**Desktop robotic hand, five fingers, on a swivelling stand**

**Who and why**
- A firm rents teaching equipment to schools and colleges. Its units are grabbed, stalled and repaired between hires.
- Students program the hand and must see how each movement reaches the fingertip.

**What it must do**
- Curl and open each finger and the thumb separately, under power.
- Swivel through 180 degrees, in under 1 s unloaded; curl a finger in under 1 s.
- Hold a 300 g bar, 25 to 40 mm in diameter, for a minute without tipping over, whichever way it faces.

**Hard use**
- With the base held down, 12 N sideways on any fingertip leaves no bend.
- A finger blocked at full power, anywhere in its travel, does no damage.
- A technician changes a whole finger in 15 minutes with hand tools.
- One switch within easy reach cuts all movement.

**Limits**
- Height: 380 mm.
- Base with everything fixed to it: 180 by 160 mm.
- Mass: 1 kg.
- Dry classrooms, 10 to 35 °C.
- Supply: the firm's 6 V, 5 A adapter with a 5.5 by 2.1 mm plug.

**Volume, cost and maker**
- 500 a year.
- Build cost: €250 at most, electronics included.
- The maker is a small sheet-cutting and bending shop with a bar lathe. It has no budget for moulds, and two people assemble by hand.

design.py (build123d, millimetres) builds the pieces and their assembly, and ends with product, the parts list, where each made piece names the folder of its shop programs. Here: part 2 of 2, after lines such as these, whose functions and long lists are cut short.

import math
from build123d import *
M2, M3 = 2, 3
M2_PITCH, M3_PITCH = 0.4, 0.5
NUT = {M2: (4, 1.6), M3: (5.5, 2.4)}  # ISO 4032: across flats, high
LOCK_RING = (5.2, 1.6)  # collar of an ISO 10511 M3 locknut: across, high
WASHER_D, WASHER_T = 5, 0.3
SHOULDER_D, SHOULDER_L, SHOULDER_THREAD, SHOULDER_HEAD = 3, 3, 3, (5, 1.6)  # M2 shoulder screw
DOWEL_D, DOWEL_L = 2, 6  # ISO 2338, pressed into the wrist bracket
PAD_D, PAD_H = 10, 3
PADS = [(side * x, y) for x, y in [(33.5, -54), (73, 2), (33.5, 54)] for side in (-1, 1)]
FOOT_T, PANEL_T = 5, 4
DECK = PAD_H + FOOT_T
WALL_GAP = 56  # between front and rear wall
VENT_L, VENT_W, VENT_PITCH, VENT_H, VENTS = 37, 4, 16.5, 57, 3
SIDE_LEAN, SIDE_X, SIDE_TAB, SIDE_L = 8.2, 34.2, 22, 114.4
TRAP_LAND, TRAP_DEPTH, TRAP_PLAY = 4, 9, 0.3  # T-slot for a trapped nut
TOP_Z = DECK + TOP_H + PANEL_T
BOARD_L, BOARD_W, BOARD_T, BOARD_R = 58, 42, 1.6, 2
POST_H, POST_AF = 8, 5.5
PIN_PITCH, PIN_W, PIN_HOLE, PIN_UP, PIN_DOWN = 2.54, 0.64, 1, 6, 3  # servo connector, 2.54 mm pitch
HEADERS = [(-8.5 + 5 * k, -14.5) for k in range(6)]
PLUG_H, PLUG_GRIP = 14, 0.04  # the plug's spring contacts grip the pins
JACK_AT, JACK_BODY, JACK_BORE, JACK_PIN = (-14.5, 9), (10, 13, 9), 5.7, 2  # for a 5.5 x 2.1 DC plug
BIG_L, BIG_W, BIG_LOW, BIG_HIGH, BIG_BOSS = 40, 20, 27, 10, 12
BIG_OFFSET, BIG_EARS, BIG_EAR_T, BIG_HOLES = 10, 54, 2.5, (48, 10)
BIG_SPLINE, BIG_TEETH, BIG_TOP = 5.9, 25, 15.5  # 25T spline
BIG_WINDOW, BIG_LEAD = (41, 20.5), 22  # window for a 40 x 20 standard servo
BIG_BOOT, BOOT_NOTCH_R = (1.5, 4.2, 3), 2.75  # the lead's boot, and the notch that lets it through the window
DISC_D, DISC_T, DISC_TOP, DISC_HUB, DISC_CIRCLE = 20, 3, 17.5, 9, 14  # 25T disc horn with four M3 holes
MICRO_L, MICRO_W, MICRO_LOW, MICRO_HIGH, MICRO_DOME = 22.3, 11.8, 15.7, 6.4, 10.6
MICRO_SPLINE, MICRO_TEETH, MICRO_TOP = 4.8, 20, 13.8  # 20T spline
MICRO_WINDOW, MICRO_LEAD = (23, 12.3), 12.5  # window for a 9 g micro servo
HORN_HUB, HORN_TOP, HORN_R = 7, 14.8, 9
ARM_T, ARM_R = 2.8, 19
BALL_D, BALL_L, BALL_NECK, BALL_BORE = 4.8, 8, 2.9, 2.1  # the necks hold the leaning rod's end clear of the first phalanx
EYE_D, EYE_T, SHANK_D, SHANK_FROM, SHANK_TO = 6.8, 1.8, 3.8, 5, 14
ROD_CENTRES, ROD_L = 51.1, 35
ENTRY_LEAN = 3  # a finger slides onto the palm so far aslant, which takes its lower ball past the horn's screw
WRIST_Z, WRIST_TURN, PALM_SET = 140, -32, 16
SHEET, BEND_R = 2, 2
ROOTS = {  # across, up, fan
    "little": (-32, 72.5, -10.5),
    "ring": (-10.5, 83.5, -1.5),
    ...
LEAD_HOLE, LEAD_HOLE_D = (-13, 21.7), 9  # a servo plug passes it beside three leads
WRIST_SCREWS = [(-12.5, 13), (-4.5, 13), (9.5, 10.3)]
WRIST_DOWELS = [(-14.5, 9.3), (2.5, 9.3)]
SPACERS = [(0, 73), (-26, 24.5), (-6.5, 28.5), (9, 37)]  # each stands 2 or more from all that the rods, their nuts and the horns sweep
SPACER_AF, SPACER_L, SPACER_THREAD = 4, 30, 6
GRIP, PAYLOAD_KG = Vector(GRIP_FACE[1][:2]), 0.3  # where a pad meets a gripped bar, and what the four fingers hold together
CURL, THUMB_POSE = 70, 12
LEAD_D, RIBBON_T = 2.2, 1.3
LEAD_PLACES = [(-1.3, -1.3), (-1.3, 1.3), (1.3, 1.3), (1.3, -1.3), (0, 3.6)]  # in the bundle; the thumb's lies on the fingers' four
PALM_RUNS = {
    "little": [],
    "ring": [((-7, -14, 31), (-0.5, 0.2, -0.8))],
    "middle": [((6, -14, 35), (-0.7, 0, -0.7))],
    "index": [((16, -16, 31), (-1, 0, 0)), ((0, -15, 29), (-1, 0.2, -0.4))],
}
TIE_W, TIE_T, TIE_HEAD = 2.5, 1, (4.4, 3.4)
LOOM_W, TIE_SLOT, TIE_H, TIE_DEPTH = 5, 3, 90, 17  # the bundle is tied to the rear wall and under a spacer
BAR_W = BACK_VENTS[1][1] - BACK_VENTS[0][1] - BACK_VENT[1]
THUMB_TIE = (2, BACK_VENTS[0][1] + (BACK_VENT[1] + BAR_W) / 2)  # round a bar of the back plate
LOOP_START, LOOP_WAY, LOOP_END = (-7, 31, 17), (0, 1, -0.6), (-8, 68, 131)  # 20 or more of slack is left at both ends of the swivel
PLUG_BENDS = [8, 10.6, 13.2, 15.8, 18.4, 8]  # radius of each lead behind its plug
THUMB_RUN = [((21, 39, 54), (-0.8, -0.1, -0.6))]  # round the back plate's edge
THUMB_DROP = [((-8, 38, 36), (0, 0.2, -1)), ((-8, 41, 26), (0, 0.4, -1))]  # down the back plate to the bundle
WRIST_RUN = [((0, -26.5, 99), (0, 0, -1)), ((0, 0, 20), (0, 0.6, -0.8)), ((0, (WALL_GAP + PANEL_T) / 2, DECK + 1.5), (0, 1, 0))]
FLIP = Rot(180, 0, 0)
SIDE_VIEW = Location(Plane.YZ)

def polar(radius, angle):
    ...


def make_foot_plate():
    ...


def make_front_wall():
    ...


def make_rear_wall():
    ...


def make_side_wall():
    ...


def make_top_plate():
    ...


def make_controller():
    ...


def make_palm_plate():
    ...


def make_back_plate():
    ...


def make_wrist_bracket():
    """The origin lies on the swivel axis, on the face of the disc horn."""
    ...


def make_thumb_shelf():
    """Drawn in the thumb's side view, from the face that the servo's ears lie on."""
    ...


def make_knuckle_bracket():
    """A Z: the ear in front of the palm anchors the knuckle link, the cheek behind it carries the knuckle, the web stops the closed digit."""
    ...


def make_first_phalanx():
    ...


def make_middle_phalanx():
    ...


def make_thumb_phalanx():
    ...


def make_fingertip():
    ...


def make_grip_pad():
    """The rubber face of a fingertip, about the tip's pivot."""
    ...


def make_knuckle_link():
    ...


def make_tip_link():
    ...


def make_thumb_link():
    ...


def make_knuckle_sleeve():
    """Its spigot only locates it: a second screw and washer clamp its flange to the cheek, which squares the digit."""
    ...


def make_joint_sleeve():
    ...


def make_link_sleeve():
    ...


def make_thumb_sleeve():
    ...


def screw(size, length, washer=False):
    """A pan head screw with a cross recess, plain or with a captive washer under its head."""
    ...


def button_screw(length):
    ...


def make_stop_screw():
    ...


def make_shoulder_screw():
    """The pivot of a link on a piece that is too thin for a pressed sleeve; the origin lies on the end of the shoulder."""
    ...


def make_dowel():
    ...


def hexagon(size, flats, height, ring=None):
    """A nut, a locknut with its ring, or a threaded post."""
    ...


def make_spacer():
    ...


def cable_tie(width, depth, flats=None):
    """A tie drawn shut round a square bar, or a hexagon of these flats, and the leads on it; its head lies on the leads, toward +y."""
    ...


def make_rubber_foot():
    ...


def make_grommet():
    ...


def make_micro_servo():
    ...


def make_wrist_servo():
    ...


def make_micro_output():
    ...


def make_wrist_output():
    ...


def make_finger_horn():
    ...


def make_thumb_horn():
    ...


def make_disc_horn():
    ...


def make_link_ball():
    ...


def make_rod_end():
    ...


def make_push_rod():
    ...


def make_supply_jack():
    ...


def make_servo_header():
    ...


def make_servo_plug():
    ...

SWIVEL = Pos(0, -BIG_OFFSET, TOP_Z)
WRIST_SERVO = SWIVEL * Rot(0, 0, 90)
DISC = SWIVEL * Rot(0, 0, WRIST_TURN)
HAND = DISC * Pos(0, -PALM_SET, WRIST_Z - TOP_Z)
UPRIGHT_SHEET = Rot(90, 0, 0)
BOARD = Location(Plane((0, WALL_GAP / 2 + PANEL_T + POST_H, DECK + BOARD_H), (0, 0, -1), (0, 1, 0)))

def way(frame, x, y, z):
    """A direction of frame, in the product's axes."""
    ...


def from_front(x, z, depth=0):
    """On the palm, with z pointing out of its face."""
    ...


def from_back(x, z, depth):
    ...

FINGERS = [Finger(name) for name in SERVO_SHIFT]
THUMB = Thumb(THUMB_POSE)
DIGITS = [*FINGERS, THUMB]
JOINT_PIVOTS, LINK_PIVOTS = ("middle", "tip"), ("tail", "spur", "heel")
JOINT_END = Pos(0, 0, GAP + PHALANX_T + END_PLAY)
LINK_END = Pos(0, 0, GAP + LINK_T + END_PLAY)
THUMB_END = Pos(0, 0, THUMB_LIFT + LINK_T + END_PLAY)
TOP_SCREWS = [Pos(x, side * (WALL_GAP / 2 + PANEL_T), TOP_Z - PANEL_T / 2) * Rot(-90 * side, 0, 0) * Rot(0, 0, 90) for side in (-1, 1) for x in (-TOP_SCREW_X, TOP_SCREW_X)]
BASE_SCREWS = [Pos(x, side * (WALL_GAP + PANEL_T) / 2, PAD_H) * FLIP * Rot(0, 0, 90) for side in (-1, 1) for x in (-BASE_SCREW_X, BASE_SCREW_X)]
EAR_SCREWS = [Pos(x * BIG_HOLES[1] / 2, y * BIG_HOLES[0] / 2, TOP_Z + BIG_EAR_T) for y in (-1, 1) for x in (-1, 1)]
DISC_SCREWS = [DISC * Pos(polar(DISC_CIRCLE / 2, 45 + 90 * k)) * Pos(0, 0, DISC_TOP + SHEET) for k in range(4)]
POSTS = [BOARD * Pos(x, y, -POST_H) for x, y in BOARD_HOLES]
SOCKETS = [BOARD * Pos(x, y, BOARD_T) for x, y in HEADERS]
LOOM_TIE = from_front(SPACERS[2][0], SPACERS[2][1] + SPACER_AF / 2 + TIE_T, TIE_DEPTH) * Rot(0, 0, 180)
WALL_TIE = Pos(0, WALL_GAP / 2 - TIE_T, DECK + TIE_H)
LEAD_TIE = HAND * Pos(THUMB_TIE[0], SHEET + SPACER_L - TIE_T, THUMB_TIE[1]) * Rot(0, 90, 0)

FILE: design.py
SIDE_WALLS = [Rot(0, 0, turn) * Pos(SIDE_X, 0, DECK + VENT_H) * Rot(0, -SIDE_LEAN, 0) * SIDE_VIEW * Pos(0, 0, -PANEL_T / 2) for turn in (0, 180)]


def under(seat, grip):
    """On the far side of what lies under a seat: where its nut stands, or a screw from the other side."""
    return seat * Pos(0, 0, -grip) * FLIP


# How it moves and goes together


def copies(name, *numbers):
    return [f"{name}-{n}" for n in numbers]


def share(name, each, digit):
    """The copies of a piece that belong to a digit, if every digit has so many."""
    return copies(name, *range(each * (digit.number - 1) + 1, each * digit.number + 1))


def put(names, toward, travel):
    return {"put": [names] if isinstance(names, str) else names, "from": toward, "travel": travel}


def outward(place):
    return way(place, 0, 0, 1)


def hinge(name, on, moves, place, **more):
    return {"name": name, "type": "hinge", "on": on, "moves": moves, "at": place.position, "axis": outward(place), **more}


def closing(a, b, place, **more):
    return {"between": [a, b], "at": place.position, "axis": outward(place), **more}


class Kit:
    """One digit with its drive: the names of its copies, its bodies, joints and loops, and its steps of assembly."""

    def __init__(self, digit):
        d, n = digit, digit.name
        own = lambda piece, each=1: share(piece, each, d)
        self.digit, self.palm = d, own("Micro servo") + own("Servo screw", 2) + own("Knuckle bracket") + own("Bracket screw", 2)
        sleeves = dict(zip(JOINT_PIVOTS + LINK_PIVOTS, own("Joint sleeve", 2) + own("Link sleeve", 3)))
        screws = dict(zip(sleeves, own("Pivot screw", 5)))
        (sleeves["knuckle"],), (screws["knuckle"], cheek_screw) = own("Knuckle sleeve"), own("Knuckle screw", 2)
        pins = lambda *pivots: [part[p] for p in pivots for part in (sleeves, screws)]
        self.middle = ["Thumb phalanx-1"] if d is THUMB else own("Middle phalanx")
        self.arm = ["Thumb horn-1"] if d is THUMB else own("Finger horn")
        self.servo, self.servo_screws, self.horn_screw = own("Micro servo") + own("Micro output"), own("Servo screw", 2), own("Horn screw")
        self.palm += pins("knuckle") + [cheek_screw] + own("Shoulder screw")
        self.bodies = {
            f"{n} first": own("First phalanx") + pins("middle", "spur"),
            f"{n} second": self.middle + pins("tail") + own("Stop screw"),
            f"{n} tip": own("Fingertip") + own("Grip pad") + pins("tip", "heel"),
            f"{n} knuckle link": own("Knuckle link"),
            f"{n} tip link": own("Tip link"),
            f"{n} horn": own("Micro output") + self.arm + self.horn_screw,
        }
        carriers = [(own("First phalanx"), "middle", "spur"), (self.middle, "tail"), (own("Fingertip"), "tip", "heel")]
        self.joins = [[sleeves[p], *carrier, "press"] for carrier, *pivots in carriers for p in pivots] + [own("Grip pad") + own("Fingertip") + ["glue"]]
        axis = {"axis": d.axis}
        self.joints = [
            hinge(f"{n} knuckle", "palm", f"{n} first", d.first, range=[-d.bend, CURL - d.bend]),
            hinge(f"{n} middle joint", f"{n} first", f"{n} second", d.middle),
            hinge(f"{n} tip joint", f"{n} second", f"{n} tip", d.tip),
            hinge(f"{n} anchor", "palm", f"{n} knuckle link", d.knuckle_link),
            hinge(f"{n} spur", f"{n} first", f"{n} tip link", d.tip_link),
            hinge(f"{n} servo", "palm", f"{n} horn", d.horn),
        ]
        self.loops = [closing(f"{n} knuckle link", f"{n} second", d.pivots["tail"], **axis), closing(f"{n} tip link", f"{n} tip", d.pivots["heel"], **axis)]

        near, far = d.axis, -d.axis
        # Each phalanx gets its sleeves under a press, and the bracket's is slipped in and screwed tight; after that, every link drops straight onto sleeves that stand firm.
        pressed = lambda *pivots: [put(sleeves[p], outward(d.pivots[p]), 8) for p in pivots]
        self.second = [{"put": self.middle}, *pressed("tail"), put(own("Stop screw"), near, 8)]
        self.steps = [
            {"put": own("Knuckle bracket")},
            put(sleeves["knuckle"], far, 8),
            put(cheek_screw, near, 8),
            {"group": f"{n} first phalanx", "steps": [{"put": own("First phalanx")}, *pressed("middle", "spur")]},
            put(f"@{n} first phalanx", far, 8),
            put(screws["knuckle"], far, 8),
            {"group": f"{n} second phalanx", "steps": self.second},
            put(f"@{n} second phalanx", far, 8),
            put(screws["middle"], far, 8),
            {**put(own("Knuckle link"), far, 6), "turn": {"at": d.pivots["tail"].position, **axis, "angle": -15}},  # then swung in beside the ear
            put(screws["tail"], far, 8),
            put(own("Shoulder screw"), near, 8),
            {"group": f"{n} fingertip", "steps": [{"put": own("Fingertip")}, *pressed("tip", "heel"), put(own("Grip pad"), way(d.tip, -1, 0, 0), 8)]},
            put(f"@{n} fingertip", near, 8),
            put(screws["tip"], far, 8),
            put(own("Tip link"), near, 6),
            put([screws["spur"], screws["heel"]], near, 8),
        ]
        front = way(HAND, 0, -1, 0)
        lean = Rot(0 if d is THUMB else -ENTRY_LEAN, 0, 0)
        self.mounting = [put(f"@{n}", way(d.side * lean, 0, 1, 0), 90), put(own("Bracket screw", 2), front, 10)]
        self.thumb_drive() if d is THUMB else self.finger_drive()

    def finger_drive(self):
        f, n, back = self.digit, self.digit.name, way(HAND, 0, 1, 0)
        rod = share("Push rod", 1, f)
        ends, locks, balls, screws = (share(piece, 2, f) for piece in ("Rod end", "Jam nut", "Link ball", "Ball screw"))
        self.bodies[f"{n} rod"] = rod + ends + locks
        self.bodies[f"{n} horn"] += [balls[0], screws[0]]
        self.bodies[f"{n} first"] += [balls[1], screws[1]]
        self.joints.append(hinge(f"{n} rod end", f"{n} horn", f"{n} rod", f.low_ball, type="ball"))
        self.loops.append(closing(f"{n} rod", f"{n} first", f.top_ball, type="ball"))
        along = outward(f.rod)
        self.steps += [
            {"group": f"{n} push rod", "steps": [{"put": rod}, put(locks[0], -along, 10), put(locks[1], along, 10), put([ends[0], balls[0]], -along, 10), put([ends[1], balls[1]], along, 10)]},
            put(f"@{n} push rod", -f.axis, 20),
            put(screws[1], -f.axis, 14),
        ]
        self.drive = [put(self.servo, -back, 20), put(self.servo_screws, -back, 22), put(self.arm, back, 8), put(self.horn_screw, back, 8)]
        self.mounting.append(put(screws[0], back, 14))

    def thumb_drive(self):
        t, down, back = self.digit, self.digit.axis, way(HAND, 0, 1, 0)
        pin_screw, crank_screw = f"Pivot screw-{len(DIGITS) * len(JOINT_PIVOTS + LINK_PIVOTS) + 1}", f"Shoulder screw-{len(DIGITS) + 1}"
        shelf_screws = copies("Bracket screw", 2 * len(DIGITS) + 1, 2 * len(DIGITS) + 2)
        self.palm += ["Thumb shelf-1", *shelf_screws]
        self.bodies["thumb link"] = ["Thumb link-1"]
        self.bodies["thumb horn"] += [crank_screw]
        self.bodies["thumb second"] += ["Thumb sleeve-1", pin_screw]
        self.joins.append(["Thumb sleeve-1", *self.middle, "press"])
        self.joints.append(hinge("thumb crank", "thumb horn", "thumb link", t.link))
        self.loops.append(closing("thumb link", "thumb second", t.pin_pivot))
        self.second.append(put("Thumb sleeve-1", -down, 8))
        self.steps += [put("Thumb link-1", -down, 6), put(pin_screw, -down, 8)]
        shelf = [{"put": ["Thumb shelf-1"]}, put(self.servo, -down, 30), put(self.servo_screws, -down, 22), put(self.arm, down, 8), put(self.horn_screw, down, 8)]
        self.drive = []
        self.mounting += [{"group": "thumb drive", "steps": shelf}, {"put": ["@thumb drive"], "path": [-4.5 * down, 50 * back]}, put(shelf_screws, -back, 10), put(crank_screw, down, 8)]


def lead(number, diameter, finish, side, *through):
    """A three-core servo lead, which bends into its plug from above (side 1) or from below (-1)."""
    radius, top = PLUG_BENDS[number], PIN_PITCH + PLUG_H
    bend = point("pedestal", SOCKETS[number], (-side * radius, 0, top + radius), (side, 0, 0))
    return {"d": diameter, "finish": finish, "through": [*through, bend, point("pedestal", SOCKETS[number], (0, 0, top), (0, 0, -1))]}


def point(body, frame, at, toward):
    return [body, (frame * Pos(*at)).position, way(frame, *toward).normalized()]


def outlet(digit):
    return point("palm", digit.servo, (-MICRO_W / 2, 0, -MICRO_LEAD), (-1, 0, 0))


def slack_loop(digit):
    """The five leads hang side by side behind the wrist, and come back to the tie on the rear wall."""
    dx, dy = LEAD_PLACES[digit.number - 1]
    return [
        point("pedestal", Pos(), (LOOP_END[0] + dx, LOOP_END[1] + dy, LOOP_END[2]), (0, 0, -1)),
        point("pedestal", Pos(), (dx, WALL_GAP / 2 + PANEL_T + LOOM_W / 2 + dy, DECK + TIE_H), (0, 0, -1)),
    ]


def finger_lead(finger):
    """Across the palm, through the grommet and a tie, and into the slack loop."""
    k = finger.number - 1
    dx, dz = LEAD_PLACES[k]
    spacer_x, spacer_z = SPACERS[2]
    return lead(
        k, LEAD_D, "#e08a3c plastic", 1, outlet(finger),
        *[point("palm", HAND, *p) for p in PALM_RUNS[finger.name]],
        point("palm", HAND, (LEAD_HOLE[0] + dx, SHEET / 2, LEAD_HOLE[1] + dz), (0, 1, 0)),
        point("palm", HAND, (spacer_x + dx, TIE_DEPTH, spacer_z - (SPACER_AF + LOOM_W) / 2 + dz), (0, 1, 0)),
        point("palm", HAND, (LOOP_START[0] + dx, LOOP_START[1] + dz / 2, LOOP_START[2] + dz), LOOP_WAY),
        *slack_loop(finger),
    )


def wrist_lead():
    """Down inside the pedestal and out under the rear wall."""
    boot = point("pedestal", WRIST_SERVO, (BIG_OFFSET - BIG_L / 2 - BIG_BOOT[0], 0, -BIG_LEAD), (-1, 0, 0))
    return lead(len(DIGITS), RIBBON_T, "#e08a3c plastic", -1, boot, *[point("pedestal", Pos(), *p) for p in WRIST_RUN])


def thumb_lead():
    """Through a tie on the back plate, down its face, and into the slack loop with the fingers' leads."""
    return lead(
        THUMB.number - 1, LEAD_D, "black plastic", 1, outlet(THUMB),
        *[point("palm", HAND, *p) for p in THUMB_RUN],
        point("palm", HAND, (THUMB_TIE[0], 2 * SHEET + SPACER_L + LEAD_D / 2, THUMB_TIE[1]), (-1, 0, 0)),
        *[point("palm", HAND, *p) for p in THUMB_DROP],
        *slack_loop(THUMB),
    )


def thread(size, start, end):
    return {"male": False, "d": size, "pitch": {M2: M2_PITCH, M3: M3_PITCH}[size], "from": start, "to": end}


def special_screw(name, shank, material, finish):
    return {"bought": name, "material": material, "finish": finish, "threads": [{**thread(M2, [0, 0, 0], [0, 0, -shank]), "male": True}]}


def pivot_screw(length):
    return special_screw(f"pan head screw M2x{length} with captive washer {WASHER_D} x {WASHER_T}", length - WASHER_T, "stainless steel 304", "stainless steel")


def bought_horn(radius, finish):
    return {"bought": f"20T single-arm horn, aluminium, M2 at {radius} mm", "material": "aluminium 6061-T6", "finish": finish, "threads": [thread(M2, [radius, 0, HORN_TOP], [radius, 0, HORN_TOP - ARM_T])]}


def made(folder, material, finish, **more):
    return {"folder": folder, "material": material, "finish": finish, **more}


if __name__ == "__main__":
    m2 = {length: screw(M2, length) for length in (4, 5, 6, 12)}
    m3 = {length: screw(M3, length) for length in (6, 12)}
    pivot = {length: screw(M2, length, washer=True) for length in (3, 4)}
    button = {length: button_screw(length) for length in (5, 12, 18)}
    m2_nut, m3_nut = hexagon(M2, *NUT[M2]), hexagon(M3, *NUT[M3])
    locknut, dowel, shoulder_screw = hexagon(M3, *NUT[M3], LOCK_RING), make_dowel(), make_shoulder_screw()
    stop_screw = make_stop_screw()
    post, pad, spacer, side_wall = hexagon(M3, POST_AF, POST_H), make_rubber_foot(), make_spacer(), make_side_wall()
    header, plug = make_servo_header(), make_servo_plug()
    bracket, first, middle, tip = make_knuckle_bracket(), make_first_phalanx(), make_middle_phalanx(), make_fingertip()
    knuckle_link, tip_link, grip_pad = make_knuckle_link(), make_tip_link(), make_grip_pad()
    knuckle_sleeve, joint_sleeve, link_sleeve = make_knuckle_sleeve(), make_joint_sleeve(), make_link_sleeve()
    servo, output, finger_horn = make_micro_servo(), make_micro_output(), make_finger_horn()
    ball, rod_end, rod = make_link_ball(), make_rod_end(), make_push_rod()

    assembly = Compound(children=[
        Pos(0, 0, PAD_H) * make_foot_plate(),  # Foot plate-1
        *[Pos(x, y, PAD_H) * pad for x, y in PADS],  # Rubber foot
        Pos(0, -WALL_GAP / 2, DECK) * UPRIGHT_SHEET * make_front_wall(),  # Front wall-1
        Pos(0, WALL_GAP / 2 + PANEL_T, DECK) * UPRIGHT_SHEET * make_rear_wall(),  # Rear wall-1
        *[at * side_wall for at in SIDE_WALLS],  # Side wall
        Pos(0, 0, TOP_Z - PANEL_T) * make_top_plate(),  # Top plate-1
        *[at * button[12] for at in TOP_SCREWS + BASE_SCREWS],  # Panel screw
        *[under(at, PANEL_T + TRAP_LAND) * m3_nut for at in TOP_SCREWS],  # Panel nut
        *[under(at, FOOT_T + TRAP_LAND) * m3_nut for at in BASE_SCREWS],  # Panel nut
        *[at * post for at in POSTS],  # Board post
        *[under(at, PANEL_T) * button[18] for at in POSTS],  # Post screw
        BOARD * make_controller(),  # Controller-1
        *[at * Pos(0, 0, POST_H + BOARD_T) * m3_nut for at in POSTS],  # Board nut
        BOARD * Pos(*JACK_AT, BOARD_T) * make_supply_jack(),  # Supply jack-1
        *[at * header for at in SOCKETS],  # Servo header
        *[at * Pos(0, 0, PIN_PITCH) * plug for at in SOCKETS],  # Servo plug
        WRIST_SERVO * make_wrist_servo(),  # Wrist servo-1
        DISC * make_wrist_output(),  # Wrist output-1
        *[at * m3[12] for at in EAR_SCREWS],  # Wrist servo screw
        *[under(at, BIG_EAR_T + PANEL_T) * locknut for at in EAR_SCREWS],  # Wrist servo nut
        DISC * make_disc_horn(),  # Disc horn-1
        DISC * Pos(0, 0, DISC_TOP) * m3[6],  # Disc centre screw-1
        DISC * Pos(0, 0, DISC_TOP) * make_wrist_bracket(),  # Wrist bracket-1
        *[at * button[5] for at in DISC_SCREWS],  # Disc screw
        from_front(0, 0, SHEET) * make_palm_plate(),  # Palm plate-1
        from_front(*LEAD_HOLE, SHEET) * make_grommet(),  # Grommet-1
        *[from_front(x, z) * button[5] for x, z in WRIST_SCREWS],  # Palm screw
        *[from_back(x, z, 0) * dowel for x, z in WRIST_DOWELS],  # Dowel
        *[from_back(x, z, SHEET) * spacer for x, z in SPACERS],  # Spacer
        from_front(0, 0, 2 * SHEET + SPACER_L) * make_back_plate(),  # Back plate-1
        *[from_front(x, z) * m2[6] for x, z in SPACERS],  # Spacer screw
        *[from_back(x, z, 2 * SHEET + SPACER_L) * m2[6] for x, z in SPACERS],  # Spacer screw
        *[d.servo * servo for d in DIGITS],  # Micro servo
        *[d.horn * output for d in DIGITS],  # Micro output
        *[at * m2[5] for d in DIGITS for at in d.servo_screws],  # Servo screw
        *[f.horn * finger_horn for f in FINGERS],  # Finger horn
        THUMB.horn * make_thumb_horn(),  # Thumb horn-1
        *[d.horn * Pos(0, 0, HORN_TOP) * m2[4] for d in DIGITS],  # Horn screw
        *[d.root * bracket for d in DIGITS],  # Knuckle bracket
        *[at * m2[5] for d in DIGITS for at in d.screws],  # Bracket screw
        *[at * m2[5] for at in THUMB.shelf_screws],  # Bracket screw
        *[d.first * first for d in DIGITS],  # First phalanx
        *[f.middle * middle for f in FINGERS],  # Middle phalanx
        THUMB.middle * make_thumb_phalanx(),  # Thumb phalanx-1
        *[d.tip * tip for d in DIGITS],  # Fingertip
        *[d.tip * grip_pad for d in DIGITS],  # Grip pad
        *[d.knuckle_link * knuckle_link for d in DIGITS],  # Knuckle link
        *[d.tip_link * tip_link for d in DIGITS],  # Tip link
        *[d.pivots["knuckle"] * knuckle_sleeve for d in DIGITS],  # Knuckle sleeve
        *[d.pivots[p] * joint_sleeve for d in DIGITS for p in JOINT_PIVOTS],  # Joint sleeve
        *[d.pivots[p] * link_sleeve for d in DIGITS for p in LINK_PIVOTS],  # Link sleeve
        *[at * pivot[3] for d in DIGITS for at in (d.pivots["knuckle"] * JOINT_END, under(d.pivots["knuckle"], SHEET))],  # Knuckle screw
        *[d.pivots[p] * (JOINT_END if p in JOINT_PIVOTS else LINK_END) * pivot[4] for d in DIGITS for p in JOINT_PIVOTS + LINK_PIVOTS],  # Pivot screw
        *[d.pivots["anchor"] * shoulder_screw for d in DIGITS],  # Shoulder screw
        *[d.stop * stop_screw for d in DIGITS],  # Stop screw
        *[f.rod * rod for f in FINGERS],  # Push rod
        *[at * rod_end for f in FINGERS for at in f.rod_ends],  # Rod end
        *[at * Pos(0, 0, SHANK_TO) * m2_nut for f in FINGERS for at in f.rod_ends],  # Jam nut
        *[at * ball for f in FINGERS for at in (f.low_ball, f.top_ball)],  # Link ball
        *[at * Pos(0, 0, BALL_L / 2) * m2[12] for f in FINGERS for at in (f.low_ball, f.top_ball)],  # Ball screw
        THUMB.shelf * make_thumb_shelf(),  # Thumb shelf-1
        THUMB.link * make_thumb_link(),  # Thumb link-1
        THUMB.crank_pivot * shoulder_screw,  # Shoulder screw
        THUMB.pin_pivot * make_thumb_sleeve(),  # Thumb sleeve-1
        THUMB.pin_pivot * THUMB_END * pivot[4],  # Pivot screw
        LOOM_TIE * cable_tie(LOOM_W, SPACER_AF + LOOM_W, SPACER_AF),  # Loom tie-1
        WALL_TIE * cable_tie(LOOM_W, PANEL_T + LOOM_W + LEAD_D),  # Wall tie-1
        LEAD_TIE * cable_tie(BAR_W, SHEET + LEAD_D),  # Lead tie-1
    ])

    kits = [Kit(d) for d in DIGITS]
    four, up, down, back, rear, front = (1, 2, 3, 4), [0, 0, 1], [0, 0, -1], way(HAND, 0, 1, 0), [0, 1, 0], [0, -1, 0]
    channels, pads = range(1, len(HEADERS) + 1), copies("Rubber foot", *range(1, len(PADS) + 1))
    palm_screws, dowels = copies("Palm screw", 1, 2, 3), copies("Dowel", 1, 2)
    trapped = lambda n, nut_from, screw_from: [put(f"Panel nut-{n}", nut_from, 8), put(f"Panel screw-{n}", screw_from, 16)]
    acrylic = ("acrylic", "#8b8961 plastic")  # black sheet; the colour is that of its masking paper
    aluminium = ("aluminium 5052-H32", "#1d1f24 anodised")
    bracket_steel = ("structural steel S355", "#1d1f24 zinc")  # passivated black; aluminium this thin would yield to a push on a fingertip
    steel, brass = ("stainless spring steel 301", "stainless steel"), ("brass C360", "#1d1f24 nickel")  # the sleeves are plated in black nickel
    micro = "metal-gear micro servo 9 g class, 6 V 0.6 A, 0.18 N m, 320:1, with stall protection and a 300 mm lead"
    standard = "digital metal-gear servo 40 x 20, 6 V 2 A, 1.5 N m, 180 degrees, two ball bearings"
    ball_link = f"M2 ball link with 4.8 mm hollow ball, {BALL_L} over its necks"
    tie = {"bought": f"cable tie {TIE_W} x 100, cut short", "material": "PA6", "finish": "black plastic"}
    black = {"finish": "blackened steel"}

    product = {
        "name": "Five-finger robot hand on a swivel pedestal",
        "yearly": 500,
        "pieces": {
            "Foot plate": made("foot_plate", *acrylic, inside="black plastic"),
            "Front wall": made("front_wall", *acrylic, inside="black plastic"),
            "Rear wall": made("rear_wall", *acrylic, inside="black plastic"),
            "Side wall": made("side_wall", *acrylic, inside="black plastic"),
            "Top plate": made("top_plate", *acrylic, inside="black plastic"),
            "Controller": made("controller", "FR4", "green"),
            "Wrist bracket": made("wrist_bracket", *bracket_steel),
            "Palm plate": made("palm_plate", *aluminium),
            "Back plate": made("back_plate", "PETG", "#dde7ea plastic"),  # clear sheet, so that the horns and rods show; a pale colour stands for it
            "Thumb shelf": made("thumb_shelf", *aluminium),
            "Knuckle bracket": made("knuckle_bracket", *bracket_steel),
            "First phalanx": made("first_phalanx", *aluminium),
            "Middle phalanx": made("middle_phalanx", *aluminium),
            "Thumb phalanx": made("thumb_phalanx", *aluminium),
            "Fingertip": made("fingertip", *aluminium),
            "Knuckle link": made("knuckle_link", *steel),
            "Tip link": made("tip_link", *steel),
            "Thumb link": made("thumb_link", *steel),
            "Grip pad": made("grip_pad", "rubber NBR", "black rubber"),
            "Knuckle sleeve": made("knuckle_sleeve", *brass),
            "Joint sleeve": made("joint_sleeve", *brass),
            "Link sleeve": made("link_sleeve", *brass),
            "Thumb sleeve": made("thumb_sleeve", *brass),
            "Wrist servo": {"bought": standard, "finish": "black plastic", "grams": 58},
            "Wrist output": {"bought": standard, "finish": "brass", "grams": 2, "threads": [thread(M3, [0, 0, BIG_TOP], [0, 0, BIG_TOP - 2 * M3])]},
            "Disc horn": {
                "bought": "25T disc horn, four M3 on 14 mm", "material": "aluminium 6061-T6", "finish": "#1d1f24 anodised",
                "threads": [thread(M3, polar(DISC_CIRCLE / 2, a) + Vector(0, 0, DISC_TOP), polar(DISC_CIRCLE / 2, a) + Vector(0, 0, DISC_TOP - DISC_T)) for a in range(45, 360, 90)],
            },
            "Micro servo": {"bought": micro, "finish": "#2a2a2e plastic", "grams": 11},
            "Micro output": {"bought": micro, "finish": "brass", "grams": 1, "threads": [thread(M2, [0, 0, MICRO_TOP], [0, 0, MICRO_TOP - 2 * M2])]},
            "Finger horn": bought_horn(HORN_R, "#1d1f24 anodised"),
            "Thumb horn": bought_horn(ARM_R, "aluminium"),
            "Rod end": {"bought": ball_link, "material": "PA6", "finish": "black plastic", "threads": [thread(M2, [0, 0, SHANK_TO], [0, 0, SHANK_FROM + 1])]},
            "Link ball": {"bought": ball_link, "material": "brass C360", "finish": "nickel"},
            "Push rod": {"bought": f"ROD M2x{ROD_L}"},
            "Supply jack": {"bought": "DC power jack PJ-063AH, 5.5 x 2.1, supply inlet 6 V 5 A", "finish": "black plastic", "grams": 2},
            "Servo header": {"bought": "shrouded pin header 1 x 3, 2.54 mm, 3 A, keyed for a JR servo plug", "finish": "black plastic", "grams": 0.4},
            "Servo plug": {"bought": "keyed JR servo plug, 3 pins, 2.54 mm, 3 A", "finish": "black plastic", "grams": 0.4},
            "Board post": {"bought": "nylon hexagon post M3x8", "material": "PA6", "finish": "white plastic", "threads": [thread(M3, [0, 0, 0], [0, 0, POST_H])]},
            "Spacer": {
                "bought": f"hexagon spacer M2x{SPACER_L}, tapped at both ends", "material": "brass C360", "finish": "nickel",
                "threads": [thread(M2, [0, 0, 0], [0, 0, SPACER_THREAD]), thread(M2, [0, 0, SPACER_L], [0, 0, SPACER_L - SPACER_THREAD])],
            },
            "Loom tie": tie,
            "Wall tie": tie,
            "Lead tie": tie,
            "Grommet": {"bought": f"split grommet for a {LEAD_HOLE_D} hole in {SHEET} mm sheet", "material": "silicone", "finish": "white plastic"},
            "Rubber foot": {"bought": "FOOT 10x3"},
            "Panel screw": {"bought": "ISO7380 M3x12", **black},
            "Panel nut": {"bought": "ISO4032 M3", **black},
            "Post screw": {"bought": "ISO7380 M3x18", **black},
            "Board nut": {"bought": "ISO4032 M3"},
            "Wrist servo screw": {"bought": "ISO7045 M3x12", **black},
            "Wrist servo nut": {"bought": "ISO10511 M3"},
            "Disc centre screw": {"bought": "ISO7045 M3x6"},
            "Disc screw": {"bought": "ISO7380 M3x5", **black},
            "Palm screw": {"bought": "ISO7380 M3x5", **black},
            "Dowel": {"bought": f"ISO2338 {DOWEL_D}x{DOWEL_L}", **black},
            "Spacer screw": special_screw("pan head screw M2x6 with dry nylon patch", 6, "stainless steel 304", "stainless steel"),
            "Servo screw": {"bought": "ISO7045 M2x5", **black},
            "Horn screw": {"bought": "ISO7045 M2x4"},
            "Bracket screw": {"bought": "ISO7045 M2x5"},
            "Stop screw": {"bought": "ISO4762 M2x4", "finish": "zinc steel"},
            "Ball screw": {"bought": "ISO7045 M2x12"},
            "Jam nut": {"bought": "ISO4032 M2"},
            "Knuckle screw": pivot_screw(3),
            "Pivot screw": pivot_screw(4),
            "Shoulder screw": special_screw(f"hardened shoulder screw M2x{SHOULDER_THREAD}, ground shoulder {SHOULDER_D} x {SHOULDER_L}", SHOULDER_THREAD, "alloy steel 42CrMo4", "nickel"),
        },
        "bodies": {
            "pedestal": ["Foot plate-1"],
            "palm": [
                "Wrist output-1", "Disc horn-1", "Disc centre screw-1", "Wrist bracket-1", "Palm plate-1", "Grommet-1", "Back plate-1", "Loom tie-1", "Lead tie-1",
                *copies("Disc screw", *four), *palm_screws, *dowels, *copies("Spacer", *four), *copies("Spacer screw", *range(1, 9)),
                *[copy for kit in kits for copy in kit.palm],
            ],
            **{name: body for kit in kits for name, body in kit.bodies.items()},
        },
        "joins": [
            *[[pad, "Foot plate-1", "glue"] for pad in pads],  # self-adhesive
            ["Grommet-1", "Palm plate-1", "snap"],  # squeezed into the hole, and held by its soft lips
            *[[pin, "Wrist bracket-1", "press"] for pin in dowels],
            *[join for kit in kits for join in kit.joins],
            ["Loom tie-1", "Spacer-3", "tie"],
            ["Wall tie-1", "Rear wall-1", "tie"],
            ["Lead tie-1", "Back plate-1", "tie"],
            ["Supply jack-1", "Controller-1", "solder"],
            *[[f"Servo header-{n}", "Controller-1", "solder"] for n in channels],
            *[[f"Servo plug-{n}", f"Servo header-{n}", "press"] for n in channels],  # held by its spring contacts and pulled off by hand
        ],
        "joints": [hinge("wrist", "pedestal", "palm", SWIVEL, range=[-90 - WRIST_TURN, 90 - WRIST_TURN]), *[joint for kit in kits for joint in kit.joints]],
        "stops": [
            *[{"joint": f"{d.name} knuckle", "at": -d.bend, "between": share("Fingertip", 1, d) + share("Stop screw", 1, d)} for d in DIGITS],
            *[{"joint": f"{d.name} knuckle", "at": CURL - d.bend, "between": share("First phalanx", 1, d) + share("Knuckle bracket", 1, d)} for d in DIGITS],
        ],
        "loops": [loop for kit in kits for loop in kit.loops],
        "drives": [
            {"joint": "wrist", "by": ["Wrist servo-1", "Wrist output-1"], "rated": 0.5, "peak": 1.5, "speed": 375},
            # A digit's servo (0.06 N m for good, 0.18 at stall) turns its horn, not the knuckle. For the knuckle's 70 degrees a finger's horn
            # turns 104 to 107, at a ratio of 1.42 to 1.9, and the thumb's 100, at 0.95 to 2.1. The torques are those at the least ratio, the speed that at the mean one
            *[{"joint": f"{kit.digit.name} knuckle", "by": kit.servo, "rated": 0.085, "peak": 0.25, "speed": 325} for kit in kits[:-1]],
            {"joint": "thumb knuckle", "by": kits[-1].servo, "rated": 0.055, "peak": 0.17, "speed": 345},
        ],

        # The finger drives carry the payload, a quarter each: their pads pinch a bar of 25 to 40 against the knuckle links and the middle servo's case.
        # At a friction of 0.6 on the pads and 0.3 on the palm, that takes 0.025 to 0.05 N m a knuckle; hung wholly on the pads, 0.09.
        # Either is far from the 0.25 at which a servo stalls and its protection eases it.
        # The palm has no rest yet and the servos no brake: the hand holds only while it is powered, and a bar drops when it is switched off. The rest has still to be worked out.
        "tools": [{"on": f"Grip pad-{f.number}", "at": f.grip.position, "payload_kg": PAYLOAD_KG / len(FINGERS)} for f in FINGERS],
        # Rails. 6 V, 5 A: jack J1, fuse F1 and the back-to-back transistors Q1 and Q3, worked by the slide switch SW1, which cuts all drives.
        # The pair blocks a supply with swapped poles, and Q4 with the Zener diode D5 holds it off above 7 V.
        # 3.3 V, 0.1 A: regulator U2, fed through a diode, for the controller U1, the memory U3 and the headers J3 and J5.
        # The USB socket J2 also feeds U2; the TVS array U4 clamps its two data lines on their way to U1.
        # Each servo holds its own driver and potentiometer, and has a resettable fuse, a pulse output of U1 and one three-core lead:
        # little J11, ring J12, middle J13, index J14, thumb J15 (0.6 A peak each, on fuses that hold 0.75 A), wrist J16 (2 A peak; F16 holds 2 A).
        # The fuses guard against a shorted lead. A stalled digit's servo eases by itself; U1 reads the drop across F16 and eases a stalled wrist to 1.5 A.
        # U3 stores each digit's limits, 4 degrees of knuckle short of both stops, and U1 holds every program to them.
        "cables": [
            *[finger_lead(f) for f in FINGERS],
            thumb_lead(),
            wrist_lead(),
        ],
        # Screws that run in tapped metal get threadlocker, but the spacers' have a dry patch; none goes near the acrylic or the clear back plate, which it could craze.
        "order": [
            {"put": ["Foot plate-1"]},
            put(pads, down, 5),
            {"group": "controller", "steps": [{"put": ["Controller-1"]}, put(["Supply jack-1", *copies("Servo header", *channels)], rear, 8)]},
            {"group": "rear panel", "steps": [
                {"put": ["Rear wall-1"]},
                put(copies("Post screw", *four), front, 22),
                put(copies("Board post", *four), rear, 16),
                {"put": ["Wall tie-1"], "in_place": "threaded"},  # left open, with both ends outside
            ]},
            # The tower is built lying on its front wall, so that each nut lies in its T-slot until its screw, the next step, takes it.
            {"group": "tower", "steps": [
                {"put": ["Top plate-1"]},
                put(["Wrist servo-1", "Wrist output-1"], up, 40),
                put(copies("Wrist servo screw", *four), up, 20),
                put(copies("Wrist servo nut", *four), down, 8),
                put("Front wall-1", front, 10),
                *trapped(1, up, front), *trapped(2, up, front),
                put(copies("Side wall", 1, 2), rear, 10),
                put("@rear panel", rear, 10),
                *trapped(3, up, rear), *trapped(4, up, rear),
            ]},
            put("@tower", up, 40),  # the wrist servo's lead is laid in the rear wall's arch, which is open below until now
            *trapped(5, front, down), *trapped(6, front, down), *trapped(7, rear, down), *trapped(8, rear, down),
            put("@controller", rear, 10),
            put(copies("Board nut", *four), rear, 8),
            put("Disc horn-1", up, 8),
            put("Disc centre screw-1", up, 10),
            {"group": "wrist bracket", "steps": [{"put": ["Wrist bracket-1"]}, put(dowels, -back, 8)]},
            put("@wrist bracket", up, 8),
            put(copies("Disc screw", *four), up, 8),
            *[{"group": kit.digit.name, "steps": kit.steps} for kit in kits],
            {"group": "hand", "steps": [
                {"put": ["Palm plate-1"]},
                *[step for kit in kits for step in kit.drive],
                put("Grommet-1", -back, 6),  # after the four plugs have gone through the bare hole
                *[step for kit in kits for step in kit.mounting],
                put(copies("Spacer", *four), back, 30),
                put(copies("Spacer screw", *four), -back, 10),
            ]},
            {"put": ["@hand"], "path": [-3 * back, [0, 0, 30]]},
            put(palm_screws, -back, 8),
            {"put": ["Loom tie-1"], "in_place": "tied"},
            put("Back plate-1", back, 15),
            put(copies("Spacer screw", 5, 6, 7, 8), back, 10),
            {"put": ["Lead tie-1"], "in_place": "tied"},
            put(copies("Servo plug", *channels), rear, 12),  # the hand's five leads are laid in the open, and the wall's tie is drawn shut on them
        ],
        # The show runs through the whole travel between the stops; on the hand itself, U1 ends each move at the stored limits.
        "show": [
            {"move": {"wrist": 50}, "seconds": 0.8},
            {"move": {"little knuckle": CURL, "ring knuckle": CURL, "thumb knuckle": 40}, "seconds": 1},
            {"move": {"middle knuckle": CURL, "index knuckle": CURL}, "seconds": 0.8},
            {"move": {"wrist": -50}, "seconds": 1.2},
            {"move": {f"{name} knuckle": 0 for name in ROOTS}, "seconds": 1},
            {"move": {"wrist": 0, **{f"{name} knuckle": 45 for name in ROOTS}}, "seconds": 1},
            {"move": {f"{name} knuckle": 0 for name in ROOTS}, "seconds": 0.7},
        ],
        "spec": {
            "grams": 710,  # an estimate
            "size": [None, None, 340],
            "volts": 6,
            "loads": [
                {"on": "Middle phalanx-3", "newtons": 3, "way": down},
                {"on": "Fingertip-3", "newtons": 3, "way": down, "at": FINGERS[2].grip.position},  # the whole payload on one finger
                {"on": "Micro servo-3", "newtons": 7, "way": down},  # a gripped bar, and the fingers' push on it
                {"joint": "wrist", "newton_metres": 1.5},
                *[{"joint": f"{name} knuckle", "newton_metres": 0.39} for name in ROOTS],  # a stalled servo at the greatest ratio
            ],
        },
    }
